Food and packaging plants that run day and night need a driverless counterbalanced forklift to carry pallet boxes between production lines, stacking places and charging stations. It finds its way by laser from reflectors that already hang between 2,200 and 2,700 mm above a dry, level concrete floor, at 5 to 40 °C. People walk the same aisles.

The plants order small fleets and keep them over ten years. Their own fitters do the repairs, so wear parts should be standard sizes. A dead vehicle must be towable. It is a middle-priced product.

The boxes are 1,000 mm wide, 1,200 long and 1,160 high, entered from the narrow side through pockets 76 mm high. Some stations lie under a mezzanine with 2,750 mm of headroom.

The maker has plate and sheet work, welding, painting, machining, gear cutting and electrical assembly, with suppliers of castings, forgings, extrusions, plastics, rubber, circuit boards, hydraulics and drives.

|Need|Target or limit|
|---|---|
|Yearly volume|150|
|Payload|1,500 kg, centred 600 mm from the fork face|
|Highest fork top|at least 2,300 mm|
|Fork top served under the mezzanine|up to 1,300 mm|
|Travel speed|1.5 m/s|
|Laden lifting speed|at least 0.15 m/s|
|Laden stop from full speed|within 2.0 m|
|Sideways correction of a load, standing|at least 80 mm each way|
|Load leaned back for travel|at least 3°|
|Length with forks, travelling|at most 3,250 mm|
|Width, at any sideways correction|at most 1,350 mm|
|Own mass|at most 3,800 kg|
|Work between charges|at least 6 h|
|Safety|ISO 3691-4|

**Design reasoning**

**Keeping the tail down**

The load decides the layout, so I start there. I put the load axle as close behind the forks as the mast allows. That leaves the load's centre 915 mm ahead of it, and 1,500 kg × 0.915 m = 1,370 kg·m wants to tip the truck.

Four wheels would need a sprung or rocking axle to stay on an uneven floor. Three always stand, so I take two load wheels and one steered drive wheel, 1,073 mm apart. Driving both load wheels would take two motors and still need a tail wheel.

The battery, about 700 kg, goes low in the middle. The rest of the counterweight belongs in the nose, over a metre from the load axle. A cast weight would need a large pattern and would have to wrap round the drive. At 150 trucks a year I prefer flame-cut S235 slabs, 76 and 102 mm thick, bolted above and below the drive plate, with smaller ones under and over the battery.

From the weights of the pieces, the empty truck holds back about 2,180 kg·m, 1.6 times the load's moment. At full height with the mast leaned 2° forward, the ratio falls to about 1.4.

The chassis is welded from S355 plate. Its bearing seats are machined after welding, because welding would pull them out of line.

**Lifting under a mezzanine**

In a plain two-stage mast the inner stage rises half as far as the forks. With the forks at 1,300 mm, its top would stand near 3,030 mm, through the mezzanine. So I need full free lift: a central cylinder raises the carriage 1,540 mm by two leaf chains while the mast stays closed. Two outer rams then raise the inner mast another 1,000 mm. Fork tops travel from 55 mm, which enters the pocket, to 2,595 mm.

Load, carriage and forks weigh about 1,885 kg.

- **Free lift:** at 2:1 the 70 mm piston carries 37 kN, which is 96 bar. Each chain pulls 9.3 kN on an anchor rated at 49 kN.
- **Mast lift:** the two 35 mm rams also raise the inner mast, 21.6 kN in all, at 112 bar. The lower pressure moves first, so the order needs no extra valve.
- **Speed:** both stages need 21 l/min for 0.18 m/s. An 8 cm³ pump gives 24 l/min at 3,000 rpm, less leakage. At 112 bar, losses included, it takes about 16 N·m from a 19 N·m motor.
- **Overload:** a separate relief valve at 130 bar holds each lift to about 25 kN, so it gives way before the truck tips.

The rails are sawn mast channel, 152 × 57 mm. The carriage rollers stand 400 mm apart and carry about 16 kN each. Bronze pads on screws take up side play, because a welded mast is never exactly straight.

The mast tilts on two spherical bearings, which forgive misaligned trunnions. Two 50/30 cylinders push its foot, 780 mm below the pivot. Load and mast ask for about 15 kN·m at full height, leaned forward; the pair gives 26 kN·m even on the rod side at 135 bar. Their stroke ends at 2° forward and just over 4° back.

For sideways correction I could steer the truck again, but that costs time at every station. Instead the fork frame slides on greased bronze pads. The load's overhang presses 34 kN on the upper back pads and 34 kN on the lower ones, with 17 kN of weight on top. At a friction of 0.15 that needs 13 kN; the cylinder pulls 17 kN.

**One wheel that pulls and steers**

At 1.5 m/s the 343 mm wheel turns at 84 rpm, so 30:1 suits a 2,500 rpm motor. I split it into helical gears of 17 and 68 teeth and a bought 6:45 bevel pair. Rolling at 2 % and accelerating at 0.3 m/s², 5.8 t needs 2.9 kN, or 495 N·m at the wheel. The drive gives 530 N·m rated and 1,500 N·m peak.

The gear case is sand cast in ductile iron. A welded box would have to stay oil-tight and hold three bores true. The motor stands upright and lifts out through the slewing ring, so it can be changed without dropping the drive.

Turning the wheel on the spot is worst empty, with 20 kN on it: 0.6 × 20 kN × 114 mm / 4 = 340 N·m. Through 20:100 teeth the gearmotor gives 400 N·m rated; its limit of 100 N·m makes 500 N·m at peak.

Laden, only 7.4 kN stays on the drive wheel. Allowing for grip of 0.5, rolling resistance and weight shifting forward, it brakes at about 0.6 m/s². With 0.3 s of response that is 2.3 m: too long. So each load wheel gets a 250 N·m spring-applied brake, together 2.8 kN more. That makes about 1.0 m/s² and 1.6 m. Release screws reach through the towers for towing.

Each load wheel carries 25 kN. Its 50 mm 42CrMo4 axle stands out from the tower, with the wheel's centre 54 mm away: 1.34 kN·m, or 111 MPa. The two 6310 bearings share this upright load equally.

**Seeing, powering and covering it**

Eight safety scanners watch the nose, flanks, mast sides and fork path. Each flank's scanner stands half out of its sill, because through a window it would miss people beside the truck in a turn. It reaches 71 mm past the sill, so the charging station and the battery's changing trolley leave 100 mm beside the sill free, up to 200 mm over the floor. Two stop buttons and two pull ropes reach the same safety controller. The navigation scanner stands on a central post with its window from 2,423 to 2,471 mm, just over the closed mast at 2,404 mm.

The battery is 48 V, 500 Ah, or 24 kWh. Using 80 % of it at an average of 2.5 kW gives 7.7 h. A contactless pad tops it up in pauses. The battery rolls out sideways on rails, level with a changing trolley.

Doors, lower cover and hood are vacuum-formed ABS; 150 sets a year would not carry injection moulds. Where screws clamp the doors and the hood, twenty flanged steel sleeves take the pull, because bare ABS would creep and let them loosen. Brackets and covers that only need cutting and bending are laser-cut steel.

Hoses and cables to the carriage hang in rolling loops across the mast, then pass over acetal pulleys beside the chain sheaves, so they move exactly as the chains do. Motor cables loop above the steering axis.

**Building and servicing**

The chassis is welded, machined and painted, then takes most of its ballast. The drive unit is built on the bench and raised from below. Load wheels go in from the sides, followed by cabinet and hydraulics. The complete mast is craned onto the towers and pinned to its cylinders. Then come battery, covers, sensor frame and forks. For service, load wheels come out sideways once the cover is off.

Screws in the drive unit, wheels, mast and carriage get medium thread lock, except those that hold scanners and sensors. These and the short ones elsewhere have a nylon patch on the thread, because liquid thread lock can crack ABS. Latch screws are renewed once they turn freely.

**Check against the brief**

- **Volume:** not shown; I chose processes that suit 150 a year, but the tooling cost per truck and the shop's hours have to be worked out.
- **Payload:** to be tested with a proof load; lifting force, chains and tipping reserve cover it on paper, but the stress in forks and mast rails must be calculated first.
- **Highest fork top:** met, 2,595 mm for the 2,300 asked.
- **Mezzanine:** met; with the forks at 1,300 mm the sensor box on the carriage is the highest point, at 2,571 mm even with the mast leaned back, under 2,750 mm of headroom.
- **Travel speed:** met, 1.5 m/s, on clear straight runs with the forks between 300 and 500 mm.
- **Lifting speed:** met, 0.18 m/s in both stages; the limit is 0.15.
- **Stop:** to be tested; 1.6 m expected.
- **Sideways correction:** met, 100 mm each way, where 80 are needed.
- **Lean back:** met, 4° (at least 3°).
- **Length:** met, about 2,870 mm with the forks leaned back for travel (at most 3,250).
- **Width:** met, 1,215 mm with the forks fully to one side (at most 1,350).
- **Own mass:** missed. The pieces add up to about 4,310 kg. Taking 510 kg out of the nose would cut the tipping ratio to 1.2, and below 1.1 at full height leaned forward. I keep the weight for now, but the brief leaves 380 mm of length: the chassis must grow behind the load axle, so that lighter slabs hold the same moment. Whether that reaches 3,800 kg, and what it costs in turning room and grip, has to be worked out.
- **Work between charges:** to be tested.
- **ISO 3691-4:** not met yet, because with the forks under 300 or over 500 mm people in the truck's path can go unseen; to be tested once the stations have the fixed scanners named below.
- **Towing:** to be tested; all three brakes release by hand, and towing eyes screw in at the nose.
- **Standard wear parts:** missed in part; tyres, bearings, seals and chains are bought sizes, but the bronze pads are our own. They must give way to catalogue sizes, with their seats altered to suit.
- **Reflectors:** met in height; the scanner's window, 2,423 to 2,471 mm, lies within their 2,200 to 2,700. Whether it sees enough of them with the forks high is not yet shown, as told below.
- **Ten years, day and night:** not shown; fatigue of axles, mast and welds, and the bearings' lives, must be reckoned from the plants' duty.
- **5 to 40 °C:** not shown; I still have to work out how warm cabinet, inverters and motors run at 40 °C.
- **Price:** not costed.

Some weak spots remain. With the forks under 300 or over 500 mm, the load's path is not fully seen, so the truck creeps at 0.3 m/s. Even at that speed it can crush someone, so at those fork heights it may travel, either way, only at stations where a fixed scanner stops it when anyone steps in. Above about 1,160 mm of fork height, the carriage's sensor box rises into the navigation scanner's rearward view. Before release I must work out, station by station, whether the reflectors left in sight still fix the truck's position.

I have not yet drawn the longer chassis or the catalogue pads in the model below, nor planned the station scanners. The station scanners, the weight, the pads and the tests and calculations still open above hold up its release.

design.py (build123d, millimetres) builds the pieces and their assembly, and ends with product, the parts list, where each made piece names the folder of its shop programs. Its other words: bodies: what moves as one, the first standing still; joins: how the copies of a body hold; joints: a tree, each at 0 in the pose drawn; loops: pins that close a linkage; couples: gears, screws, belts and cables; rolls: how it runs on the floor; cables: drawn only; order: each copy with the way it comes from, and how far; show: about six seconds of the product at work; along: threaded on before the wire is fixed; carries: the load of its use; yearly: how many are made in a year; spec: the ratings, loads, sizes and flows of such a product; drives: what moves each axis; tools: tool points with their payload; unit: two parts of one bought reducer or screw. Part 1 of 8:

FILE: design.py
"""Laser guided counterbalanced forklift, 1500 kg: three wheels, tilting duplex mast with full free lift, side shift.

x runs across the truck, y from the cabinet to the forks (0 is the seam behind the doors), z up from the floor.
Plates are drawn in the coordinates of the truck with one face on their own datum plane; turned pieces along their own z.
"""
import functools
import math
from contextlib import contextmanager

from build123d import *


X, Y, Z = Vector(1, 0, 0), Vector(0, 1, 0), Vector(0, 0, 1)
SIDES = (1, -1)


def circle_of(radius, count, first=0.0, centre=(0, 0)):
    """Evenly spaced places on a pitch circle."""
    turns = [math.radians(first + 360 * k / count) for k in range(count)]
    return [(centre[0] + radius * math.cos(t), centre[1] + radius * math.sin(t)) for t in turns]


def grid(us, vs, centre=(0, 0)):
    return [(centre[0] + u, centre[1] + v) for u in us for v in vs]


def four(u, v, centre=(0, 0)):
    return grid((-u, u), (-v, v), centre)


def tan(degrees):
    return math.tan(math.radians(degrees))


# ---- Stock: inch plate, named by the nearest millimetre; ISO metric threads
T2, T3, T5, T6, T8, T10, T13, T16, T19 = 2.28, 3.04, 4.76, 6.35, 7.94, 9.53, 12.7, 15.88, 19.05
T25, T32, T38, T76, T102 = 25.4, 31.75, 38.1, 76.2, 101.6
PITCH = {3: 0.5, 4: 0.7, 5: 0.8, 6: 1.0, 8: 1.25, 10: 1.5, 12: 1.75, 16: 2.0, 20: 2.5}
BAND_FIT, TYRE_FIT, CUP_FIT = 0.08, 0.35, 0.04  # interference on the diameter: tyre bands as drawn and as pressed, outer rings of bearings
CLEAR = {3: 3.4, 4: 4.5, 5: 5.5, 6: 6.6, 8: 9, 10: 11, 12: 13.5, 16: 17.5, 20: 22}

# ---- Chassis
HALF, ROOF_Z, BELLY_Z = 450, 1612, 70
INNER = HALF - T13
PORTAL_Y, PORTAL_Z, SHOULDER_Y, SHOULDER_Z, HEEL_Y = 200, 1560, 829, 1272, 968
BAY_Y0, BAY_Y1, BAY_Z, DECK_UNDER = 205.4, 745, 250, 1172  # battery bay
BULKHEAD_Y, BULKHEAD_Z, REAR_Y = BAY_Y0 - T38, 1540, BAY_Y1 + T19
FLOOR_UNDER, DECK_Z = BAY_Z - T19, DECK_UNDER + T10
HATCH = (207, 742, BAY_Z, 1166)  # opening for the battery: y0, y1, z0, z1
HATCH_GAP, HATCH_NOTCH = 3, (454, 1075)
HATCH_HINGE_Y, HATCH_HINGE_Z, HATCH_LOCKS = 203, (400, 930), [(722, 303), (722, 988)]
HATCH_STOP, HATCH_STOPS_Z = (40, 26), (BAY_Z, 1030)  # behind each door's free edge, under and over the battery's way
HINGE_SCREW_Y, HINGE_SCREW_Z = 20, 26
SLOT_COLUMNS, SLOT_ROWS = ((228, 452), (480, 694)), ((272, 334), (434, 634), (1082, 1140))
SLOT_W, SLOT_PITCH = 6, 24
PAD_AT, PAD_SIZE, PAD_SCREWS = (467, 879), (338, 325, 45), (120, 120)  # charging receiver
SILL_Z, SILL_STEP, SILL_NOSE = (57, 245), (12, 132, 208), -128
SILL_SCREWS = [(40, 189), (244, 102), (653, 102), (669, 186), (770, 102), (800, 145)]
SILL_NOSE_SCREWS = [(-79, 100), (-46, 100), (-68, 68)]
STRIP_BAR, STRIP_BAR_SCREWS = (224, 736, 208, 232), [(244, 220), (716, 220)]
SCANNER_GAP = (340, 460, 180)  # notch in each sill
SCANNER_WINDOW = (160, 215, 160, 222)  # in the bulkhead, both sides, for the flank scanners' cables
CABLE_WINDOW = (295, 410, 1195, 1330)  # in the bulkhead, both sides
HOSE_WINDOW = (180, 400, 1195, 1262)  # in the rear wall, both sides
DECK_HOLE, RISER = (-425, -335, 290, 400), (185, 115)  # cable ways in the deck and the drive plate
EYE_X, EYE_AT, EYE_BASE = 405, (136, 1665), (17, 181)
HOOD_TABS, HOOD_SCREW_Z = (260, 740), 1296

# ---- Load wheels and mast towers
AXLE_Y, LOAD_WHEEL_D, LOAD_TYRE_W, LOAD_HUB_D = 1015, 360, 100, 290
AXLE_Z, ARCH_R, ARCH_X, ARCH_Z = LOAD_WHEEL_D / 2, 200, 490, 30
TOWER_X, TOWER_Z = 372, 885
TOWER_IN, WHEEL_X, ARCH_W = TOWER_X - T32, TOWER_X + 4 + LOAD_TYRE_W / 2, ARCH_X - T10 - TOWER_X
AXLE_D, AXLE_HEAD, HUB_W = 50, 74, 80
LOAD_BEARING = (50, 110, 27)  # 6310-2RS C3
HUB_BOSS, HUB_FLANGE, LOAD_WEB, HUB_SCREWS = 72, (8, 22), 38, circle_of(96, 8)
WHEEL_BRAKE_R, WHEEL_BRAKE_DISC, WHEEL_BRAKE_SCREWS, WHEEL_BRAKE_LEAD = (75, 118), 12, [(-72, 72), (-35, 96)], (-100, 20)  # about the axle
RELEASE_SCREWS, RELEASE_HOLE, RELEASE_PROUD = grid((0,), (-96, 96)), 20, 14  # the wheel brake's own, which stand through the tower for a spanner
ARCH_PLUGS, ARCH_SLOT, ARCH_SCREW_R, ARCH_SCREW_Z = grid((-15, 15), (67,), (AXLE_Y, 0)), (1161, 105), 192.5, 115
ARCH_SCREW = (AXLE_Y - ARCH_SCREW_R, ARCH_SCREW_Z)
ARCH_SUNK_SCREWS = circle_of(ARCH_SCREW_R, 8, 45, (AXLE_Y, AXLE_Z))[:3] + [(AXLE_Y + ARCH_SCREW_R, ARCH_SCREW_Z)]  # flush and painted like the cover
PIVOT_Y, PIVOT_Z, PIVOT_D, PIVOT_BOLT, PIVOT_EAR = 1076.2, 930, 40, 56, 25
PIVOT_X, PIVOT_BUSH, PIVOT_BALL = TOWER_X - T32 / 2, (62, 22), (53, 28)  # ISO 12240-1 GE 40: diameter and width of each ring
GUARD_X, GUARD_Y, GUARD_Z, GUARD_SLOT, REAR_SCANNER = 520, (1000, 1150), (462, 620), (112, 70), (1095, 535)
ROPE_SWITCH, ROPE_CLAMPS_Z, ROPE_ARM_Z = (985, 1265), (570, 1080), 1254
FORK_SCANNER, ARM_W, ARM_Y, ARM_SCREWS = (0, 1020), 70, (650, 1050), grid((-20, 20), (670, 720))  # between the mast's rails, on an arm from the battery floor
ARM_UNDER, ARM_WAY = FLOOR_UNDER - T13, (45, 197)  # half width and sill of its way through rear wall and base tie

# ---- Ballast
BALLAST_X, BALLAST_Y, BALLAST_ROOM, BALLAST_POCKET = (150, 425), (-261.7, 164), 232, 82
BALLAST_UNDER, BALLAST_OVER = [(350, 100), (362, -75)], [(290, 120), (345, -180)]
TOP_BALLAST_Y, ROD_L = -215, 355
NOSE_ARM, NOSE_ROOM, NOSE_ROD_L, TOW_CUP_L = (208, 253), 236, 435, 40  # the two lowest slabs, which reach forward to the tow cups
SCANNER_BAY_Y, SCANNER_LEAD_X = -99, 314  # they stop short of the front scanner, and are notched for its cable
TOW_HOLE, TOW_WASHER, TOW_RECESS = 28, 44, 22  # the cup floats 6 each way on its bolt, for the as-rolled slabs over the tow block
BAY_BALLAST, BAY_BALLAST_BOLTS = (-290, 290, 925, 1110), grid((-150, 150), (1020,))  # on the bulkhead, over the battery
BELLY_BALLAST, BELLY_BOLTS = (-330, 330, 250, 500), grid((-240, 240), (290, 450))  # it ends ahead of the tilt pins

# ---- Drive unit, in its own coordinates about the steering axis
STEER_Y, DRIVE_WHEEL_D, DRIVE_TYRE_W, RIM_D = -58, 343, 114, 270
HUB_Z, OFFSET = DRIVE_WHEEL_D / 2, 110  # wheel axis; the pinion shaft stands OFFSET beside the motor
GEAR_MODULE, GEAR_HELIX, MOTOR_TEETH, SHAFT_TEETH, GEAR_Z, GEAR_W = 2.5, 15, 17, 68, 374, 26
BEVEL_RATIO, CROWN_R = 45 / 6, 90
PAN_Z, PAN_FLOOR, CASE_TOP, PAN_R, PAN_ROOM = 350, 362, 415, 111, 94
DRUM_X, DRUM_R, DRUM_ROOM, NOSE_X, NOSE_R = (60, 160), 111, 95, -8, 62.5
WHEEL_BEARING, WHEEL_CUPS = (50, 90, 21.75, 20, 17), (25.75, 50)  # 30210: bore, outside, width, cone, cup
PINION_BEARING, SLEEVE_Z, SLEEVE_D = (30, 62, 17.25, 16, 14), (272, 370), 76  # 30206
CROWN_X, CROWN_SEAT, CROWN_KEY = (71.75, 135), 45, (14, 9, 56)
LID_TOP = CASE_TOP + T19
LID_SCREWS = circle_of(103, 8, 90)[:5] + circle_of(103, 10, -90, (OFFSET, 0))[:6]
LID_DOWELS = [(OFFSET / 2, s * 103) for s in SIDES]
COVER_SCREWS, RIM_SCREWS, SLEEVE_SCREWS = circle_of(103, 8, 22.5), circle_of(48, 6), circle_of(46, 4, 45)
MOTOR_SCREWS, MOTOR_PILOT, MOTOR_R, MOTOR_L = circle_of(86, 4, 37.5), 100, 95, 250
MOTOR_FLANGE, MOTOR_SPIGOT, MOTOR_FLUTE, MOTOR_SEAL_Z = 21, 14, 16, -8  # a key reaches each flange screw down a flute between the ribs
BREATHER, BREATHER_H = circle_of(86, 1, 247.5), 130  # in a fifth flute, on the side away from the large gear
LEAD_IN, SEAL_SUNK = (2.5, 20), 1  # length and angle of the chamfer in every bore that takes a seal
BRAKE_SCREWS, BRAKE_L, ENCODER_SCREWS = circle_of(64, 3, 90), 55, circle_of(33, 2)
MOTOR_SOCKET, *MOTOR_POSTS = circle_of(85, 24, 150)[:4]
STEER_MODULE, RING_TEETH, STEER_TEETH = 4, 100, 20
HELICAL_PLAY, STEER_PLAY, MOTOR_PINION_BORE, SHAFT_GEAR_BORE, STEER_PINION_BORE = 0.2, 0.3, 19, 28, 25
STEER_CENTRES = STEER_MODULE * (RING_TEETH + STEER_TEETH) / 2
RING_SCREWS, SLEW_SCREWS = circle_of(120, 12, 15), circle_of(175, 12, 15)
SLEW_Z, SLEW_W, SLEW_STEP, SLEW_BORE, SLEW_D, SLEW_RECESS = LID_TOP + T25, 40, 4, 210, 380, 3
RING_DOWELS, DOWEL_SLIP, SHIM = circle_of(120, 3)[1:], 8.03, 0.46
PLATE_UNDER = SLEW_Z + SLEW_W + SLEW_STEP - SLEW_RECESS
PLATE_TOP, STEER_PILOT, STEER_SCREWS = PLATE_UNDER + T25, 80, four(42, 42)
SENSOR_PILOT, SENSOR_SCREWS = 40, grid((0,), (-38, 38))
FRONT_SCANNER, SCANNER_SCREWS = (345, -205), four(15, 40)
FLANK_SCANNER, FLANK_SCREWS = (472, 400), grid((-14, 14), (0,))  # half out of each sill

# ---- Skirt and covers
NOSE_Y, VEE, FLANK_DRAFT, LEAN, CORNER_R = -295, 2, 2.6, 9.4, 85
SKIRT_Z, SKIRT_SCREWS, SKIRT_NOSE_SCREW = (137, 248), [(-22, 162), (-22, 230)], (25, 196)
SKIRT_SLOT, SKIRT_WINDOW, SKIRT_SENSOR_SCREWS = (285, 347, 206, 236), (-176, -81, 168, 216), [(-188, 205), (-47, 194)]
TOW_AT = (227, PLATE_UNDER - 3 * T102 - T76 / 2)
FOOT_GUARD_Z, FOOT_GUARD_ANGLE, FOOT_SLOT_Z, FOOT_SLOT_ANGLE, EAR_Y = (30, 160), 62, (95, 135), 47, -190
GUARD_SCREW, GUARD_TAB_Z, GUARD_TAB_SLOT, HANGER_W = (226, 93), (74, 112), 23, 26  # the slot takes up the slabs' tolerance
FRONT_SCANNER_Z = SKIRT_Z[1] - T6
DOOR_SHEET, COVER_SHEET, HOOD_SHEET = 6.35, 6.35, 6.35  # ABS before forming; the walls below are what it thins to
COVER_Z, COVER_STEP, COVER_WALL = (250, 700), 294, 3.25
COVER_VENT, COVER_LATCH = (245, 515), (305, 655)
DOOR_Z, DOOR_GAP, DOOR_WALL, DOOR_HINGE_Z, DOOR_AXIS = 705, 3, 3.6, (860, 1480), (434, -40)
DOOR_TAIL_GAP, DOOR_SWEEP = 5, 46  # a door's rear edge swings inward, within this radius of its hinge
DOOR_HINGE_SCREWS = grid((16, 36), (0,))
BAND, FIELD = 7, 14  # depths of the two chevron steps in each door
BAND_EDGE, FIELD_EDGE, FIELD_TOP, FIELD_OUT = (171, 226), (319, 371), 768, 290
DOOR_LATCH = (96, 254)
ABS_SLEEVE, ABS_HOLE = (14, 1.2), {4: 7.6, 5: 8.6}  # flange of the sleeves that take the screws' pull, and their holes in doors and hood
SHIELD = [(56, 386), (272, 462), (280, 744), (56, 744)]
SHIELD_WINDOW = [(76, 416), (254, 479), (261, 726), (76, 726)]
SHIELD_SCREWS = [(66, 402), (262, 471), (270, 734), (66, 734)]
SCREEN_AT, SCREEN_SIZE, SCREEN_CUT = (170, 640), (180, 137), (164, 121)
CONTROLS = {"green": (227, 672), "red": (165, 672), "white": (227, 630), "black": (165, 630), "blue": (103, 630), "reset": (227, 558),
            "selector": (165, 558), "key": (103, 558), "port": (165, 505)}
SOCKETS = [(136, 528), (208, 528)]
STRIP_Z, STRIP_DEPTH, STRIP_SIZE = 1165, 60, (108, 656)
STRIP_VENT_V, STRIP_STOP_V, STRIP_LAMP_V, STRIP_SCREWS = 271, 135, -78, four(42, 197)
VENTS = {"cover": (145, 124), "hood": (135, 114), "strip": (104, 84)}  # frame and body of the clip-in grilles
LATCH_SIZE, LATCH_CUP, CLIP_PLAY, VENT_R = (100, 48), (88, 36, 11), 0.25, 5
SEAT, BROW = 3, 4  # latches and the lower cover's grilles lie in seats; the brow over the control plates stands proud
HOOD_Y, HOOD_SLOPE, HOOD_BACK, HOOD_DRAFT, HOOD_WALL, HOOD_VENT = 203, 4.5, 14, 1, 3.15, (471, 1417)

# ---- Sensor frame
POST_X, POST_Y, POST_D, POST_WALL, FLANGE_D = 283, 60, 73.025, 5.2, 120
FLANGE_SCREWS = circle_of(50, 4, 45)
POST_Z0, POST_Z1, POST_HOLE = ROOF_Z + 2 * T13, 2158, (1708, 32)
BRIDGE_Z, BRIDGE_LOW, BRIDGE_WEB, BRIDGE_X, WING_X = POST_Z1 + T13, 2048, 100, 218, 495
CLAMP_W, CLAMP_H, CLAMP_SCREW, CLAMP_GAP = 116, 46, 47, 1
RADIO_CLAMP_Z, AERIAL_CLAMP_Z, RADIO_AT, AERIALS = 1932, 1803, (434, 1935), [(122, 85), (192, 85)]
NAV_Y, NAV_Z, NAV_SPACER, NAV_STUDS, NAV_SCREWS = -15, (1731, 2318), 40, circle_of(66, 3, -90), four(35, 35)
STACK_LIGHT, BEACON, SPOTS, LAMP_SCREWS = (-432, 55), (420, 55), [(-400, -28), (-312, -28)], grid((0,), (-14, 14))
BRIDGE_BOXES, BOX_SCREWS, BRIDGE_EYE_X, BRIDGE_HOLE = [(-135, 2113), (135, 2113)], grid((-45, 45), (0,)), 205, (100, 72)
BRACE_TOP, BRACE_ANGLE, BRACE_L, BRACE_D, BRACE_WALL, BRACE_TONGUE = (180, 2140), 46, 710, 60.325, 3.9, 55
BRACE_FOOT = (BRACE_TOP[0] + BRACE_L * math.cos(math.radians(BRACE_ANGLE)), BRACE_TOP[1] - BRACE_L * math.sin(math.radians(BRACE_ANGLE)))
STANCHION_Y = (650, 700)

# ---- Mast
RAIL_W, RAIL_H, RAIL_WALL = 152.4, 57.15, 22.225
RAIL_Y, MAST_Z, OUTER_TOP, INNER_TOP = PIVOT_Y - RAIL_W / 2, 60, 2320, 2360
OUTER_X, STAGE_STEP = 280, 62
INNER_X, CHEEK_X = OUTER_X - STAGE_STEP, OUTER_X - 2 * STAGE_STEP
MAST_ROLLER, STUB_COLLAR, STUB_SPIGOT, STUB_L = (45, 107.6, 25), 4, 40, 34.7  # rollers come in graded diameters, picked to suit the channel
GUIDE_PLAY, SHIFT_PLAY = 0.4, 1.2  # as each side pad is set, and behind the side shift's bar
SIDE_PAD, PAD_BORE, PAD_THREAD, PAD_SCREW_L, PAD_NUT_ROOM = (29.9, 24), (30, 23), 8, 40, (28, 16)  # a screw sets each pad 3 in or out
CHEEK_T, STUB_SPIGOT_L = T38, 20
INNER_ROLLERS_Z, CARRIAGE_ROLLERS_Z = (135, 1000), (1615, 2015)
TIE_Y, TIE_END = 890, 1050
BASE_TIE_Z, TIES_Z, TIE_H = (MAST_Z + T25, 230), (1060, 1850, 2150), 95
RAM_X, RAM_Y, RAM_TOP, RAM_TUBE, RAM_ROD, MAST_LIFT = 185, 945, 2260, 55, 35, 1000
RAM_SCREWS_Z, TIE_SCREWS = (2180, 2215), grid((212, 238), (1890,))
CROSS_Y, FOOT_Z, SHELF_Z = RAIL_Y - T19, 430, 1220  # inner mast
LIFT_Y, LIFT_BARREL, LIFT_BORE, LIFT_TUBE, LIFT_ROD = 1062, 950, 70, 82, 50
LIFT_GUIDE_BORE, LIFT_GUIDE_MOUTH, LIFT_GUIDE_SCREWS = LIFT_TUBE + 0.8, LIFT_ROD + 10, grid((-58, 58), (0,))
FREE_DOWN, FREE_UP, SHEAVE_Z, CHAIN_R, CHAIN_X, HOSE_X = 1490, 50, 2225, 65, 29.7, (62, 86)
HOSE_CLAMP, TIE_CLAMP_X, TIE_CLAMP_Z, LOOP_Z = (48, 24, 26), 116, 1085, 560  # the lines to the carriage roll in loops across the mast
LOOP_Y, LIFT_HOSE_X = {"hoses": 919, "cables": 936, "lift": 955}, (132, -60)  # a layer for each kind, between ties and crossmembers
LIFT_HOSE_D, LIFT_CLAMP, LIFT_CLAMP_Z, LIFT_CLAMP_SCREWS = 14, (42, 24, 26), 1128, grid((-14, 14), (0,))  # on a bracket behind the middle tie
SHELF_FRONT, SHELF_SIDE, NUT_WINDOW = CROSS_Y - 6, CHEEK_X - CHEEK_T - 6, (56, 75)  # the chain shelf, and the room under it for the anchors' nuts
CHAIN_GUARD_Z, CHAIN_GUARD_SCREWS = CHAIN_R + 12, grid((0,), (-13, 13))  # over the sheaves' axis
STOP_GAPS, RAIL_END_SCREWS = (5, 1), grid((-30,), (-65, 65))  # at the ends of the cylinder's stroke the carriage clears its safety stops by this much
SHEAVE_SHAFT, SHEAVE_W, PULLEY_W = 40, 34, 53
TILT_X, TILT_Z, TILT_STROKE, TILT_OUT, TILT_RANGE = 170, 150, 85, 27, (-2, 4)  # the ends of the cylinders' stroke are the mast's stops
LUG_REACH, EYE_W, PIN_D, PIN_HEAD, PIN_SCREW, DEAD_LENGTH = 45, 30, 25, (50, 4), 19, 150
TILT_ROD_Y = TIE_Y - LUG_REACH
TILT_BASE_Y = TILT_ROD_Y - DEAD_LENGTH - TILT_STROKE - TILT_OUT
MAST_EYE_Z, TIE_CLIP = 2252, (1013, 1885)
BEAM_Y, BEAM_Z, BEAM_X, BEAM_NOTCH, BEAM_SCANNER = 825, (1945, 2062), 600, (400, 510), (450, 886)
BEAM_SCREWS, SMALL_SCANNER_SCREWS, REAR_SCANNER_SCREWS = grid((-150, 150), (862,)), grid((0,), (-14, 14)), grid((-14, 14), (0,))
MAST_VALVE_Z, MAST_VALVE_SCREWS, TILT_SENSOR_X, TILT_SENSOR_SCREWS = 1108, grid((-35, 35), (0,)), -190, grid((-22, 22), (0,))
MAST_WIRE, LIFT_WIRE, WIRE_SCREWS = (-132, 958), (137, 1112), grid((0,), (-32, 32))  # draw-wire encoders

# ---- Carriage and forks: ISO 2328 class 2A, 407 high with 16 mm lips, 76 above the blade's underside
FORK_TOP, FORK_FACE, FORK_L, FORK_W, FORK_T, FORK_X = 1545, 1330, 1200, 100, 40, 270
FORK_DROP, FRAME_H, LIP, HOOK_ANGLE, FRAME_X = 76, 407, 13, 20, 495
FRAME_Z0 = FORK_TOP - FORK_T + FORK_DROP
FRAME_Z1 = FRAME_Z0 + FRAME_H
FRAME_FACE = FORK_FACE - FORK_T
FRAME_BACK = FRAME_FACE - T16 - T25
HOOK_Z, HOOK_X, SLIDE_PAD, SLIDE_X, SLIDE_SCREW = FRAME_Z1 - LIP - T19, 232, (120, 30), 170, 40
BAR_Y1, BAR_X, BAR_H, LOW_BAR_H = FRAME_BACK - T10, 335, 127, T102
BAR_Y0, BAR_TOP = BAR_Y1 - T38, HOOK_Z - T10
LIP_Y, LIP_H = BAR_Y0 - T10 - SHIFT_PLAY, 44
LOW_BAR_Z, LOW_HOOK, LOW_HOOK_PLAY = 1560, (20, 28, 23), 1.5  # the hook's lip, its arm, and how far it reaches down
LOW_BAR_TOP, KEEPER_TOP = LOW_BAR_Z + LOW_BAR_H, BAR_TOP - BAR_H - 1
JAW_TOP, BAR_GUSSET, GUSSET_DROP = HOOK_Z - LIP_H - 4, (140, 42), 12  # where cheek and upper bar are welded
SHIFT, SHIFT_Z, SHIFT_ROD_X = 100, FRAME_Z0 + 185, 195
SHIFT_Y, SHIFT_BASE_X = FRAME_BACK - LUG_REACH, SHIFT_ROD_X - DEAD_LENGTH - 3 * SHIFT
CHEEK_FOOT, CHEEK_TOP, ANCHOR_PLATE_Z = MAST_Z + FREE_DOWN + STOP_GAPS[0], 2075, 1600
BACKREST_Z, BACKREST_BARS, BACKREST_FOOT, BACKREST_RAILS = 2633, [124 * k for k in range(-3, 4)], FRAME_Z1 + 43, (FRAME_Z1 + 78, 2430)
BACKREST_LOW, BACKREST_BOLTS = 1515, [(FRAME_BACK + T25 / 2, FRAME_Z0 + z) for z in (45, 150, 355)]
HEAD_X, HEAD_Y, HEAD_Z, HEAD_SCREWS = 222, (1165, 1245), (2415, 2808), grid((-176, 176), (2441, 2782))
HEAD_CAMERA, HEAD_SENSOR, HEAD_BOARD, SIDE_BOX_SCREWS = (1205, 2722), (1205, 2482), (-80, 2560), grid((0,), (-45, 45))
GROMMET_HOLE, BRIDGE_EYE_UP = 26, 36
HEAD_GROMMET, LOAD_SENSOR_Z = (1205, 2660), FRAME_Z0 + 60
LID_FACE, LID_COUPLER, LID_CLIPS_X, LID_CLIPS_Z = HEAD_Y[0] + T5 - T3, (-125, 2523), (-70, 100), 2426
COUPLER, CLIP, CLIP_CABLE = (56, 90, 9), (24, 20, 9), (6, 4)  # flat enough to pass the mast head; a clip's cable, and its height
BOX, BOX_Y = (1000, 1200, 1160, 76), FORK_FACE + 2  # pallet box: width, length, height, pocket

# ---- Electrics and hydraulics
BATTERY = (830, 522, 627)  # DIN 43531 A tray, 48 V 500 Ah
BATTERY_Y, BATTERY_STOP_H, BATTERY_STOP_SCREWS = 475, 57, grid((0,), (-150, 150))
ROLLER_RAIL, ROLLER_RAILS_Y, ROLLER_RAIL_SCREWS = (810, 50, 32), (BATTERY_Y - 130, BATTERY_Y + 130), grid((-320, 0, 320), (0,))
BATTERY_Z = BAY_Z + ROLLER_RAIL[2]
PANEL_X, PANEL_Z, PANEL_GAP = 280, (860, 1520), 15
PANEL_Y, PANEL_SCREWS = BULKHEAD_Y - PANEL_GAP - T6, grid((-262, 262), (880, 1130, 1500))
COMPUTER_AT, COMPUTER_SCREWS = (-130, 1415), four(112, 50)
BOARD_SIZE, BOARD_T, BOARD_AT, BOARD_STAND = (160, 100), 1.6, (50, 1365), 10
BOARD_SCREWS = grid((5, BOARD_SIZE[0] / 2, BOARD_SIZE[0] - 5), (5, BOARD_SIZE[1] - 5))
BOARD_OUTPUTS = sorted(BOARD_SIZE[0] / 2 + s * (15 + 12 * k) for s in SIDES for k in range(5))  # terminals along the upper edge
BOARD_BUS, BOARD_SENSOR, BOARD_POWER, BOARD_EDGE = 20, 44, 142, 8  # terminals along the lower edge, and how far in they all stand
RAILS_Z, DIN_L, DIN_SCREWS = (1220, 1010), 520, (-252, 252)  # EN 60715 rail 35 x 7.5
PLUG_AT, PLUG_SCREWS, CHARGE_FUSE_AT = (380, 600), grid((-15, 15), (0,)), (320, 260)
HEAT_PLATE, HEAT_SCREWS = (285, 1235, 1535), grid((-90, 90), (1248, 1522))
INVERTER_X, INVERTER_Z, INVERTER_SCREWS, INVERTER_D = (-180, 0, 180), 1385, four(72, 104), 82
BUS_Z, PHASE_X, PHASE_Z = (75, 30), (-45, 0, 45), -70
INVERTER_SOCKET, SOCKET = Vector(22, -92, 30), (16, 10)  # an M12 socket for a sensor or bus cable: diameter and height
CONTACTOR_AT, FUSE_AT, SWITCHGEAR_SCREWS = (-250, 365), (-110, 365), grid((-52, 52), (0,))
PACK_Y, PACK_Z, PACK_FEET, BUFFER_H = 530, 1372, grid((-330, 120), (420, 628)), 25
MANIFOLD_AT, MANIFOLD, MANIFOLD_SCREWS = (215, 345), (150, 76.2, 101.6), [(12, -26), (140, -26)]
VALVES_X, PORT_LEVELS = (30, 75, 120), {"T": 18, "A": 36, "P": 54, "B": 72}
CAVITY_D, CAVITY_THREAD, OIL_WAY, GALLERY_D, SPOT_FACE = {"T": 17, "A": 18, "P": 19}, 22, 8, 10, (23, 1)  # the reamed step that ends at each port


def nose(side):
    """The half of the V-shaped front on that side: u across from the centre, v up from the floor."""
    return Plane((0, NOSE_Y, 0), X.rotate(Axis.Z, side * VEE), (-Y).rotate(Axis.Z, side * VEE))


def flank(side):
    """The side of the front covers: u from the seam, v up from the floor."""
    out = (X * side).rotate(Axis.Z, -side * FLANK_DRAFT)
    return Plane((side * HALF, 0, 0), Z.cross(out), out)


def door_face(side, depth=0.0):
    """The leaning face of a door: u across from the centre, v up from its lower edge."""
    out = (-Y).rotate(Axis.X, -LEAN).rotate(Axis.Z, side * VEE)
    return Plane((0, NOSE_Y + 2, DOOR_Z), X.rotate(Axis.Z, side * VEE), out).offset(-depth)


@functools.cache
def door_corner(side):
    """The flat across a door's corner that carries the lamp strip."""
    edge = flank(side).intersect(door_face(side))
    up = edge.direction * math.copysign(1, edge.direction.Z)
    out = (flank(side).z_dir + door_face(side).z_dir).normalized()
    return Plane(edge.position + up * ((STRIP_Z - edge.position.Z) / up.Z) - out * STRIP_DEPTH, up.cross(out), out)


def hood_flank(side):
    out = (X * side).rotate(Axis.Y, -side * HOOD_DRAFT)
    return Plane((side * HALF, 0, SHOULDER_Z), Z.cross(X * side), out)


DOOR_TOP = Plane((0, 0, ROOF_Z), X, Z.rotate(Axis.X, 4))
HOOD_TOP = Plane((0, PORTAL_Y, ROOF_Z), X, Z.rotate(Axis.X, -HOOD_SLOPE))
HOOD_REAR = Plane((0, SHOULDER_Y, SHOULDER_Z), X, Y.rotate(Axis.X, HOOD_BACK))


# ======================================================================== Features that many pieces share

REAMER_ROOM = 2  # a blind hole is drilled this much deeper than it is reamed
hole_table = []  # every hole that is drilled, noted for the jig as the piece is built


def on_x(x, points):
    return [Vector(x, y, z) for y, z in points]


def on_y(y, points):
    return [Vector(x, y, z) for x, z in points]


def on_z(z, points):
    return [Vector(x, y, z) for x, y in points]


def on(plane, points, side=1):
    return [plane.from_local_coords((side * u, v, 0)) for u, v in points]


def both(points):
    return [(s * u, v) for s in SIDES for u, v in points]


def shifted(points, centre):
    return [(u + centre[0], v + centre[1]) for u, v in points]


def shape(points, mode=Mode.ADD):
    """Sketch: a polygon; a third number rounds that corner."""
    face = Face(Wire.make_polygon([(p[0], p[1], 0) for p in points]))
    for u, v, radius in (p for p in points if len(p) > 2 and p[2]):
        face = face.fillet_2d(radius, [min(face.vertices(), key=lambda c: math.hypot(c.X - u, c.Y - v))])
    add(face, mode=mode)


def mirrored(points):
    """The whole outline from its half at positive u."""
    return points + [(-p[0], *p[1:]) for p in reversed(points) if p[0]]


def panel(u0, u1, v0, v1, radius=0, mode=Mode.ADD):
    shape([(u0, v0, radius), (u1, v0, radius), (u1, v1, radius), (u0, v1, radius)], mode)


def window(u0, u1, v0, v1, radius=0):
    panel(u0, u1, v0, v1, radius, Mode.SUBTRACT)


def opening(centre, width, height, radius=0, mode=Mode.SUBTRACT):
    panel(centre[0] - width / 2, centre[0] + width / 2, centre[1] - height / 2, centre[1] + height / 2, radius, mode)


def discs(points, d, mode=Mode.ADD):
    with Locations(*points):
        Circle(d / 2, mode=mode)


def holes(points, d):
    discs(points, d, Mode.SUBTRACT)


def folded(points, t, radius):
    """The section of a bent sheet: one face runs through the points, the metal lies to its left; a third number is that bend's inner radius."""
    line = [Vector(p[0], p[1]) for p in points]
    ways = [(b - a).normalized() for a, b in zip(line, line[1:])]
    near, far = [], []
    for k, p in enumerate(line):
        a, b = ways[max(k - 1, 0)], ways[min(k, len(ways) - 1)]
        q, turn = p + Z.cross(a + b) * (t / (1 + a.dot(b))), a.cross(b).Z
        r = points[k][2] if len(points[k]) > 2 else radius
        near.append((p.X, p.Y, (r + t if turn > 0 else r) if abs(turn) > 1e-6 else 0))
        far.append((q.X, q.Y, (r if turn > 0 else r + t) if abs(turn) > 1e-6 else 0))
    shape(near + far[::-1])


def block(x0, x1, y0, y1, z0, z1, radius=0, mode=Mode.ADD):
    """A box between limits, its upright edges rounded."""
    box = Solid.make_box(abs(x1 - x0), abs(y1 - y0), abs(z1 - z0), Plane((min(x0, x1), min(y0, y1), min(z0, z1))))
    add(box.fillet(radius, box.edges().filter_by(Axis.Z)) if radius else box, mode=mode)


def rods(starts, along, d, length, mode=Mode.ADD):
    add([Solid.make_cylinder(d / 2, length, Plane(p, z_dir=along)) for p in starts], mode=mode)


def bores(starts, along, d, length):
    rods(starts, along, d, length, Mode.SUBTRACT)


def drill_point(starts, along, d, depth):
    add([Solid.make_cone(d / 2, 0, d / 2 / tan(59), Plane(p + along * depth, z_dir=along)) for p in starts], mode=Mode.SUBTRACT)


def countersink(starts, along, d, sink):
    if sink:
        add([Solid.make_cone(sink / 2, d / 2, (sink - d) / 2, Plane(p, z_dir=along)) for p in starts], mode=Mode.SUBTRACT)


def lead_in(mouth, along, d):
    """The chamfer that eases a seal into its bore."""
    length, angle = LEAD_IN
    add(Solid.make_cone(d / 2 + length * tan(angle), d / 2, length, Plane(mouth, z_dir=along)), mode=Mode.SUBTRACT)


def under_reamer(d):
    return round(d - (0.5 if d > 13 else 0.3), 1)


def drilled(starts, along, d, depth, blind=False, sink=0, ream=False):
    bores(starts, along, d, depth)
    if blind and ream:
        depth += REAMER_ROOM
        bores(starts, along, under_reamer(d), depth)
    if blind:
        drill_point(starts, along, under_reamer(d) if ream else d, depth)
    countersink(starts, along, d, sink)
    hole_table.extend(dict(at=p, along=along, d=d, depth=depth, blind=blind, sink=sink, ream=ream) for p in starts)


def spot_faced(starts, along, d, depth):
    """A counterbore with a flat floor."""
    bores(starts, along, d, depth)
    hole_table.extend(dict(at=p, along=along, d=d, depth=depth, blind=True, flat=True) for p in starts)


def tapped(starts, along, m, depth, blind=False, pitch=None, sink=0):
    """A thread of that depth; a blind one is drilled three pitches deeper."""
    pitch = pitch or PITCH[m]
    core, deep = round(m - pitch + 0.01, 1), depth + 3 * pitch * blind
    bores(starts, along, m, depth)
    if blind:
        bores(starts, along, core, deep)
        drill_point(starts, along, core, deep)
    countersink(starts, along, m, sink)
    hole_table.extend(dict(at=p, along=along, d=core, depth=deep, blind=blind, sink=sink, tap=m, tap_depth=depth, pitch=pitch) for p in starts)


def ready_tapped(taps):
    """The threads that a bought unit comes with: (places, direction, size, depth)."""
    for starts, along, m, depth, *_ in taps:
        bores(starts, along, m, depth)


def socket(seat, out):
    rods([seat - out * 3], out, SOCKET[0], SOCKET[1] + 3)


def turned(section, plane=Plane.XZ, mode=Mode.ADD):
    """A half section (radius, height) swept round the plane's upright axis."""
    with BuildSketch(plane, mode=Mode.PRIVATE) as half:
        shape(section)
    revolve(plane * half.sketch_local, Axis(plane.origin, plane.y_dir), mode=mode)


def sleeve(bore, d, z0, z1, c=0.5):
    """The half section of a plain ring with broken edges."""
    a, b = bore / 2, d / 2
    return [(a, z0 + c), (a + c, z0), (b - c, z0), (b, z0 + c), (b, z1 - c), (b - c, z1), (a + c, z1), (a, z1 - c)]


def gear_outline(module, teeth, helix=0.0, backlash=HELICAL_PLAY):
    """The transverse section of an involute gear of 20 degrees, with a tooth on +x."""
    slant = math.cos(math.radians(helix))
    pitch_r, pressure = module * teeth / slant / 2, math.atan(tan(20) / slant)
    base, root, tip = pitch_r * math.cos(pressure), pitch_r - 1.25 * module, pitch_r + module
    involute = lambda a: math.tan(a) - a
    half = lambda r: math.pi / teeth / 2 - backlash / pitch_r / 2 + involute(pressure) - involute(math.acos(min(base / r, 1)))
    spot = lambda r, a: Vector(r * math.cos(a), r * math.sin(a))
    start = max(base, root)
    foot = half(start) + 0.38 * module / root * (start > root)  # a pinion's root is rounded by the hob
    radii, edges = [start + (tip - start) * k / 4 for k in range(5)], []
    for k in range(teeth):
        mid, step = 2 * math.pi * k / teeth, 2 * math.pi / teeth
        for s in SIDES:
            edges.append(Edge.make_spline([spot(r, mid + s * half(r)) for r in radii]))
            if start > root:
                hollow = spot(root + 0.18 * module, mid + s * (half(start) + 0.1 * module / root))
                edges.append(Edge.make_three_point_arc(spot(root, mid + s * foot), hollow, spot(start, mid + s * half(start))))
        edges.append(Edge.make_three_point_arc(spot(tip, mid - half(tip)), spot(tip, mid), spot(tip, mid + half(tip))))
        edges.append(Edge.make_three_point_arc(spot(root, mid + foot), spot(root, mid + step / 2), spot(root, mid + step - foot)))
    return Face(Wire(edges))


def helical_teeth(teeth, hand):
    """The teeth of the first gearbox stage; hand is 1 for a right-hand helix."""
    pitch_r = GEAR_MODULE * teeth / math.cos(math.radians(GEAR_HELIX)) / 2
    twist = hand * math.degrees(GEAR_W * tan(GEAR_HELIX) / pitch_r)
    return Solid.extrude_linear_with_rotation(gear_outline(GEAR_MODULE, teeth, GEAR_HELIX), (0, 0, 0), (0, 0, GEAR_W), twist)


def recess(plane, outline, slopes, inset, high=40):
    """A pocket with its floor on the plane and each wall at its own slope; inset moves all its faces into the shell."""
    rims = []
    for h in (-inset, high):
        walls = []
        for a, b, slope in zip(outline, outline[1:] + outline[:1], slopes):
            way = (Vector(b) - Vector(a)).normalized()
            walls.append((Vector(a) + way.cross(Z) * (h / tan(slope) + inset / math.sin(math.radians(slope))), way))
        corners = [p + u * ((q - p).cross(v).Z / u.cross(v).Z) for (p, u), (q, v) in zip(walls[-1:] + walls, walls)]
        rims.append([plane.from_local_coords((c.X, c.Y, h)) for c in corners])
    low, top = rims
    walls = [[low[k - 1], low[k], top[k], top[k - 1]] for k in range(len(low))]
    return Solid(Shell([Face(Wire.make_polygon(corners)) for corners in (low[::-1], top, *walls)]))


def lies_on(edge, plane):
    return all(abs(plane.to_local_coords(edge @ t).Z) < 1e-3 for t in (0, 0.5, 1))


def creases(part, hollow):
    """The blunt ridges of a solid, or its valleys."""
    faces, found = part.faces(), []
    for edge in part.edges():
        middle = edge @ 0.5
        normals = [f.normal_at(middle) for f in faces if any(edge.is_same(e) for e in f.edges())]
        if 1 < normals[0].get_angle(normals[-1]) < 70 and part.solid().is_inside(middle + (normals[0] - normals[-1]).normalized() * 0.5) == hollow:
            found.append(edge)
    return found


def pierce(plane, outlines, depth):
    """Cuts outlines (polygons with rounded corners, or (u, v, d) for a round hole) in from a face."""
    with BuildSketch(plane, mode=Mode.PRIVATE) as cuts:
        for outline in outlines:
            discs([outline[:2]], outline[2]) if isinstance(outline, tuple) else shape(outline)
    extrude(plane.offset(1) * cuts.sketch_local, amount=-depth - 2, mode=Mode.SUBTRACT)


def cutout(centre, width, height, radius):
    u, v = centre
    return [(u + a * width / 2, v + b * height / 2, radius) for a, b in ((-1, -1), (1, -1), (1, 1), (-1, 1))]


def vent_cutout(kind, centre):
    size = VENTS[kind][1] + 2 * CLIP_PLAY
    return cutout(centre, size, size, VENT_R)


def latch_cutout(centre):
    return cutout(centre, LATCH_CUP[0] + 2 * CLIP_PLAY, LATCH_CUP[1] + 2 * CLIP_PLAY, 7)


# ======================================================================== Chassis weldment

def hatch_hinge_screws(way):
    return grid((HATCH_HINGE_Y + way * HINGE_SCREW_Y,), [z + s * HINGE_SCREW_Z for z in HATCH_HINGE_Z for s in SIDES])


def scanner_gap(over=0):
    y0, y1, top = SCANNER_GAP
    shape([(y0, 0), (y1, 0), (y1, top + over, 4), (y0, top + over, 4)], Mode.SUBTRACT)


def side_wall(side):
    with BuildPart() as wall:
        with BuildSketch(Plane.YZ):
            shape([(0, BELLY_Z), (AXLE_Y - ARCH_R, BELLY_Z), (AXLE_Y - ARCH_R, AXLE_Z), (HEEL_Y, AXLE_Z), (SHOULDER_Y, SHOULDER_Z),
                   (PORTAL_Y, SHOULDER_Z), (PORTAL_Y, PORTAL_Z), (0, PORTAL_Z)])
            holes([(AXLE_Y, AXLE_Z)], 2 * ARCH_R)
            window(*HATCH, 3)
            scanner_gap()
        extrude(amount=T13)
        tapped(on_x(T13, SILL_SCREWS + STRIP_BAR_SCREWS), -X, 8, T13)
        tapped(on_x(T13, hatch_hinge_screws(-1)), -X, 5, T13)
        inside = 0 if side > 0 else T13
        tapped(on_x(inside, [p for z in DOOR_HINGE_Z for p in shifted(DOOR_HINGE_SCREWS, (0, z))]), X * side, 5, 7.5, blind=True)
    return wall.part


def make_near_wall():
    return side_wall(1)


def make_far_wall():
    return side_wall(-1)


def make_bulkhead():
    x0, x1, z0, z1 = CABLE_WINDOW
    with BuildPart() as wall:
        with BuildSketch(Plane.XZ):
            panel(-INNER, INNER, BELLY_Z, BULKHEAD_Z)
            for s in SIDES:
                window(s * x0, s * x1, z0, z1, 20)
                window(s * SCANNER_WINDOW[0], s * SCANNER_WINDOW[1], *SCANNER_WINDOW[2:], 20)
        extrude(amount=T38)
        tapped(on_y(-T38, PANEL_SCREWS), Y, 6, 14, blind=True)
        tapped(on_y(0, HEAT_SCREWS), -Y, 8, 14, blind=True)
        tapped(on_y(0, BAY_BALLAST_BOLTS), -Y, 16, 22, blind=True)
    return wall.part


def make_battery_floor():
    with BuildPart() as floor:
        with BuildSketch():
            panel(-INNER, INNER, BAY_Y0, BAY_Y1)
        extrude(amount=T19)
        tapped(on_z(T19, BELLY_BOLTS), -Z, 16, T19)
        tapped(on_z(T19, both(shifted(BATTERY_STOP_SCREWS, (BATTERY[0] / 2 + 10, BATTERY_Y)))), -Z, 8, T19)
        tapped(on_z(T19, [p for y in ROLLER_RAILS_Y for p in shifted(ROLLER_RAIL_SCREWS, (0, y))]), -Z, 8, T19)
        tapped(on_z(T19, ARM_SCREWS), -Z, 8, T19)
    return floor.part


def make_deck():
    with BuildPart() as deck:
        with BuildSketch():
            panel(-INNER, INNER, BAY_Y0, BAY_Y1)
            window(*DECK_HOLE, 15)
        extrude(amount=T10)
        tapped(on_z(T10, PACK_FEET + shifted(MANIFOLD_SCREWS, MANIFOLD_AT)), -Z, 8, T10)
        tapped(on_z(T10, shifted(SWITCHGEAR_SCREWS, CONTACTOR_AT) + shifted(SWITCHGEAR_SCREWS, FUSE_AT) + shifted(SWITCHGEAR_SCREWS, CHARGE_FUSE_AT) + shifted(PLUG_SCREWS, PLUG_AT)), -Z, 6, T10)
    return deck.part


def make_rear_wall():
    x0, x1, z0, z1 = HOSE_WINDOW
    with BuildPart() as wall:
        with BuildSketch(Plane.XZ):
            panel(-INNER, INNER, BELLY_Z, SHOULDER_Z)
            window(-ARM_WAY[0], ARM_WAY[0], ARM_WAY[1], FLOOR_UNDER + 3, 4)
            for s in SIDES:
                window(s * x0, s * x1, z0, SHOULDER_Z + 30, 15)
                window(s * (TILT_X - 55), s * (TILT_X + 55), 0, FLOOR_UNDER - 8, 15)
                for y, z in HATCH_LOCKS:
                    window(s * (INNER - 16), s * (INNER + 20), z - 50, z + 20, 5)
        extrude(amount=T19)
    return wall.part


SLEW_SEAT = SLEW_D + 0.06


def make_drive_plate():
    """The slewing ring's recess and the pilots of both pinions are milled in one set-up, after welding."""
    with BuildPart() as plate:
        with BuildSketch():
            shape(mirrored([(BALLAST_X[1], BALLAST_Y[0], 80), (BALLAST_X[1], 0), (INNER, 0), (INNER, BULKHEAD_Y)]))
            holes([(0, STEER_Y)], 270)
            holes([(-STEER_CENTRES, STEER_Y)], STEER_PILOT)
            holes([(STEER_CENTRES, STEER_Y)], SENSOR_PILOT)
            holes(both([RISER]), 56)
        extrude(amount=T25)
        bores([Vector(0, STEER_Y)], Z, SLEW_SEAT, SLEW_RECESS)
        drilled(on_z(T25, shifted(SLEW_SCREWS, (0, STEER_Y))), -Z, CLEAR[12], T25)
        tapped(on_z(T25, both(BALLAST_UNDER + BALLAST_OVER)), -Z, 20, T25)
        tapped(on_z(T25, shifted(STEER_SCREWS, (-STEER_CENTRES, STEER_Y))), -Z, 8, T25)
        tapped(on_z(T25, shifted(SENSOR_SCREWS, (STEER_CENTRES, STEER_Y))), -Z, 6, T25)
    return plate.part


def make_roof():
    with BuildPart() as roof:
        with BuildSketch(Plane.XZ):
            folded([(HALF, PORTAL_Z), (HALF, ROOF_Z), (-HALF, ROOF_Z), (-HALF, PORTAL_Z)], T8, 12)
        extrude(amount=-PORTAL_Y)
        bores(on_z(ROOF_Z, both([(POST_X, POST_Y)])), -Z, 50, T8)
    return roof.part

def make_lifting_eye():
    y, z = EYE_AT
    with BuildPart() as eye:
        with BuildSketch(Plane.YZ):
            shape([(EYE_BASE[0], ROOF_Z), (EYE_BASE[1], ROOF_Z), (EYE_BASE[1], z + 45, 44), (y - 28, z + 45, 44)])
            holes([EYE_AT], 44)
        extrude(amount=T16 / 2, both=True)
    return eye.part


def make_roof_gusset():
    """It leads a lifting eye's pull into the side wall."""
    under = ROOF_Z - T8
    with BuildPart() as gusset:
        with BuildSketch(Plane.XZ):
            shape([(EYE_X - 40, under), (EYE_X - 40, under - 15), (INNER - 15, PORTAL_Z - 80), (INNER, PORTAL_Z - 80), (INNER, under - 12), (INNER - 12, under)])
        extrude(amount=T13 / 2, both=True)
    return gusset.part


def make_hatch_stop():
    """The quarter turn draws the door against it."""
    with BuildPart() as stop:
        with BuildSketch(Plane.YZ):
            shape([(0, 0, 4), (0, HATCH_STOP[1]), (-HATCH_STOP[0], HATCH_STOP[1], 6), (-HATCH_STOP[0], 0)])
        extrude(amount=T10)
    return stop.part


def make_tower():
    back = AXLE_Y + ARCH_R
    with BuildPart() as tower:
        with BuildSketch(Plane.YZ):
            shape([(REAR_Y, BELLY_Z), (AXLE_Y - ARCH_R, BELLY_Z), (AXLE_Y - ARCH_R, ARCH_Z), (back, ARCH_Z), (back, 420), (1148, TOWER_Z), (REAR_Y, TOWER_Z)])
            shape([(810, 440, 40), (990, 440, 40), (990, 640, 40), (1060, 680, 30), (1060, 785, 30), (810, 785, 40)], Mode.SUBTRACT)
            with Locations((PIVOT_Y + 4, 832)):
                SlotOverall(54, 40, rotation=90, mode=Mode.SUBTRACT)
            holes([(AXLE_Y, AXLE_Z)], AXLE_D)
        extrude(amount=T32)
        tapped(on_z(TOWER_Z, grid((T32 / 2,), (PIVOT_Y - PIVOT_BOLT, PIVOT_Y + PIVOT_BOLT))), -Z, 16, 30, blind=True)
        drilled(on_x(T32, shifted(REAR_SCANNER_SCREWS, REAR_SCANNER)), -X, CLEAR[5], T32)
        drilled(on_x(T32, shifted(WHEEL_BRAKE_SCREWS + [WHEEL_BRAKE_LEAD], (AXLE_Y, AXLE_Z))), -X, CLEAR[10], T32)
        drilled(on_x(T32, shifted(RELEASE_SCREWS, (AXLE_Y, AXLE_Z))), -X, RELEASE_HOLE, T32)
    return tower.part


def arch_outline(radius, low, mode=Mode.ADD):
    discs([(AXLE_Y, AXLE_Z)], 2 * radius, mode)
    panel(AXLE_Y - radius, AXLE_Y + radius, low, AXLE_Z, mode=mode)


def make_wheel_arch():
    with BuildPart() as arch:
        with BuildSketch(Plane.YZ):
            arch_outline(ARCH_R, ARCH_Z)
            arch_outline(ARCH_R - T13, ARCH_Z, Mode.SUBTRACT)
            window(AXLE_Y - ARCH_R, AXLE_Y + ARCH_R, -ARCH_R, ARCH_Z)
        extrude(amount=ARCH_W)
        tapped(on_x(ARCH_W, [ARCH_SCREW, *ARCH_SUNK_SCREWS]), -X, 5, 17, blind=True)
    return arch.part


def make_wheel_cover():
    """It is countersunk on both faces, so that one piece serves either side. With it off, rim and tyre come out sideways."""
    with BuildPart() as cover:
        with BuildSketch(Plane.YZ):
            arch_outline(ARCH_R, ARCH_Z)
            window(AXLE_Y - ARCH_R, AXLE_Y + ARCH_R, -ARCH_R, ARCH_Z)
            holes([(AXLE_Y, AXLE_Z)], AXLE_HEAD + 0.6)
            with Locations(ARCH_SLOT):
                SlotOverall(66, 10, rotation=-32, mode=Mode.SUBTRACT)
        extrude(amount=T10)
        tapped(on_x(T10, ARCH_PLUGS), -X, 6, T10)
        drilled(on_x(T10, [ARCH_SCREW]), -X, CLEAR[5], T10)
        for face, along in ((T10, -X), (0, X)):
            drilled(on_x(face, ARCH_SUNK_SCREWS), along, CLEAR[5], T10, sink=11.2)
    return cover.part


def lug(reach):
    """A clevis cheek that stands on y = 0, with its pin hole at reach; each pair is reamed in line after welding."""
    with BuildPart() as cheek:
        with BuildSketch():
            shape([(-33, 0), (33, 0), (27, reach + 26, 24), (-27, reach + 26, 24)])
        extrude(amount=T16 / 2, both=True)
        drilled([Vector(0, reach, T16 / 2)], -Z, PIN_D, T16, ream=True)
        tapped([Vector(0, reach - PIN_SCREW, T16 / 2)], -Z, 5, T16)
    return cheek.part


def make_floor_lug():
    return lug(FLOOR_UNDER - TILT_Z)


def make_lug():
    return lug(LUG_REACH)


def make_stanchion():
    y0, y1 = STANCHION_Y
    with BuildPart() as post:
        with BuildSketch(Plane.YZ):
            shape([(y0, DECK_Z), (BAY_Y1, DECK_Z), (BAY_Y1, SHOULDER_Z), (y1, 1480), (y1, BRACE_FOOT[1] + 24, 22), (y0, BRACE_FOOT[1] + 24, 22)])
        extrude(amount=T16)
        tapped(on_x(T16, [BRACE_FOOT]), -X, 12, T16)
    return post.part


def make_hood_tab():
    with BuildPart() as tab:
        with BuildSketch():
            shape([(-20, 0), (20, 0), (20, 42, 8), (-20, 42, 8)])
        extrude(amount=-T8)
        tapped([Vector(0, HOOD_SCREW_Z - SHOULDER_Z, 0)], -Z, 5, T8)
    return tab.part


def make_skirt_ear():
    with BuildPart() as ear:
        with BuildSketch():
            panel(EAR_Y, -T13 * tan(FLANK_DRAFT), *SKIRT_Z)
        extrude(amount=T10 / 2, both=True)
        tapped(on_z(T10 / 2, SKIRT_SCREWS), -Z, 8, T10)
    return ear.part


def make_scanner_shelf():
    x, y = FRONT_SCANNER
    edge = lambda at: HALF + at * tan(FLANK_DRAFT) - (T5 + T10) / math.cos(math.radians(FLANK_DRAFT))
    with BuildPart() as shelf:
        with BuildSketch():
            shape([(x - 55, y - 55, 10), (x + 35, y - 55, 10), (edge(EAR_Y), EAR_Y), (edge(y + 90), y + 90), (x - 55, y + 55, 10)])
        extrude(amount=T6)
        drilled(on_z(T6, shifted(SCANNER_SCREWS, FRONT_SCANNER)), -Z, CLEAR[6], T6)
    return shelf.part


def make_scanner_arm():
    """It holds the fork end's low scanner level, whatever the mast's tilt."""
    with BuildPart() as arm:
        with BuildSketch():
            panel(-ARM_W / 2, ARM_W / 2, *ARM_Y, 8)
        extrude(amount=T13)
        drilled(on_z(T13, ARM_SCREWS), -Z, CLEAR[8], T13)
        drilled(on_z(T13, shifted(SMALL_SCANNER_SCREWS, FORK_SCANNER)), -Z, CLEAR[5], T13, sink=11.2)
    return arm.part


def make_flank_shelf():
    """A flank's scanner hangs under it, with its axis outside the sill; turned round, it serves the other side."""
    x, y = FLANK_SCANNER
    with BuildPart() as shelf:
        with BuildSketch():
            shape([(x - 55, y - 55, 5), (x + 54, y - 55, 45), (x + 54, y + 55, 45), (x - 55, y + 55, 5)])
        extrude(amount=-T10)
        drilled(on_z(0, shifted(FLANK_SCREWS, FLANK_SCANNER)), -Z, CLEAR[5], T10, sink=11.2)
    return shelf.part


def make_latch_post():
    front = BALLAST_Y[0]
    with BuildPart() as post:
        with BuildSketch(Plane.YZ):
            shape([(front, PLATE_TOP), (-200, PLATE_TOP), (-200, 990, 8), (-228, 990, 8), (-238, 925), (front, 740)])
        extrude(amount=T13 / 2, both=True)
    return post.part


def make_door_strike():
    root = lambda v: T13 / 2 - door_face(1, BAND + SEAT + LATCH_CUP[2] + T6).from_local_coords((0, DOOR_LATCH[1] + v, 0)).X + 0.01
    with BuildPart() as strike:
        with BuildSketch():
            shape([(root(20), -20), (DOOR_LATCH[0] + 20, -20, 8), (DOOR_LATCH[0] + 20, 20, 8), (root(20), 20)])
        extrude(amount=-T6)
        tapped([Vector(DOOR_LATCH[0], 0, 0)], -Z, 6, T6)
    return strike.part


def make_cover_strike():
    with BuildPart() as strike:
        with BuildSketch():
            shape([(-20, PLATE_UNDER), (20, PLATE_UNDER), (20, COVER_LATCH[1] + 20, 8), (-20, COVER_LATCH[1] + 20, 8)])
        extrude(amount=-T8)
        tapped([Vector(0, COVER_LATCH[1], 0)], -Z, 6, T8)
    return strike.part


def make_scanner_guard():
    y0, y1 = GUARD_Y
    with BuildPart() as guard:
        with BuildSketch(Plane.XZ):
            folded([(GUARD_X - TOWER_X, GUARD_Z[0]), (GUARD_X - TOWER_X, GUARD_Z[1]), (0, GUARD_Z[1])], T5, 8)
        extrude(amount=(y1 - y0) / 2, both=True)
        with BuildSketch(Plane.XY.offset(GUARD_Z[1])):
            SlotOverall(2 * GUARD_SLOT[0], GUARD_SLOT[1])
        extrude(amount=-T5, mode=Mode.SUBTRACT)
    return guard.part


def make_rope_arm():
    y, z = ROPE_SWITCH
    with BuildPart() as arm:
        with BuildSketch(Plane.YZ):
            shape([(SHOULDER_Y - 45, ROPE_ARM_Z - 20), (892, ROPE_ARM_Z - 20), (y - 22, z + 30), (y - 22, z - 45, 5), (y + 22, z - 45, 5), (y + 22, z + 58, 5),
                   (y - 22, z + 58), (882, ROPE_ARM_Z), (SHOULDER_Y - 45, ROPE_ARM_Z)])
        extrude(amount=T13 / 2, both=True)
        drilled(on_x(T13 / 2, [(y, z - 25), (y, z + 25)]), -X, CLEAR[5], T13)
    return arm.part


def make_rope_eye():
    with BuildPart() as eye:
        with BuildSketch(Plane.XZ):
            shape([(-14, 0), (14, 0), (14, 32, 12), (-14, 32, 12)])
            holes([(0, 18)], 10)
        extrude(amount=T5 / 2, both=True)
    return eye.part
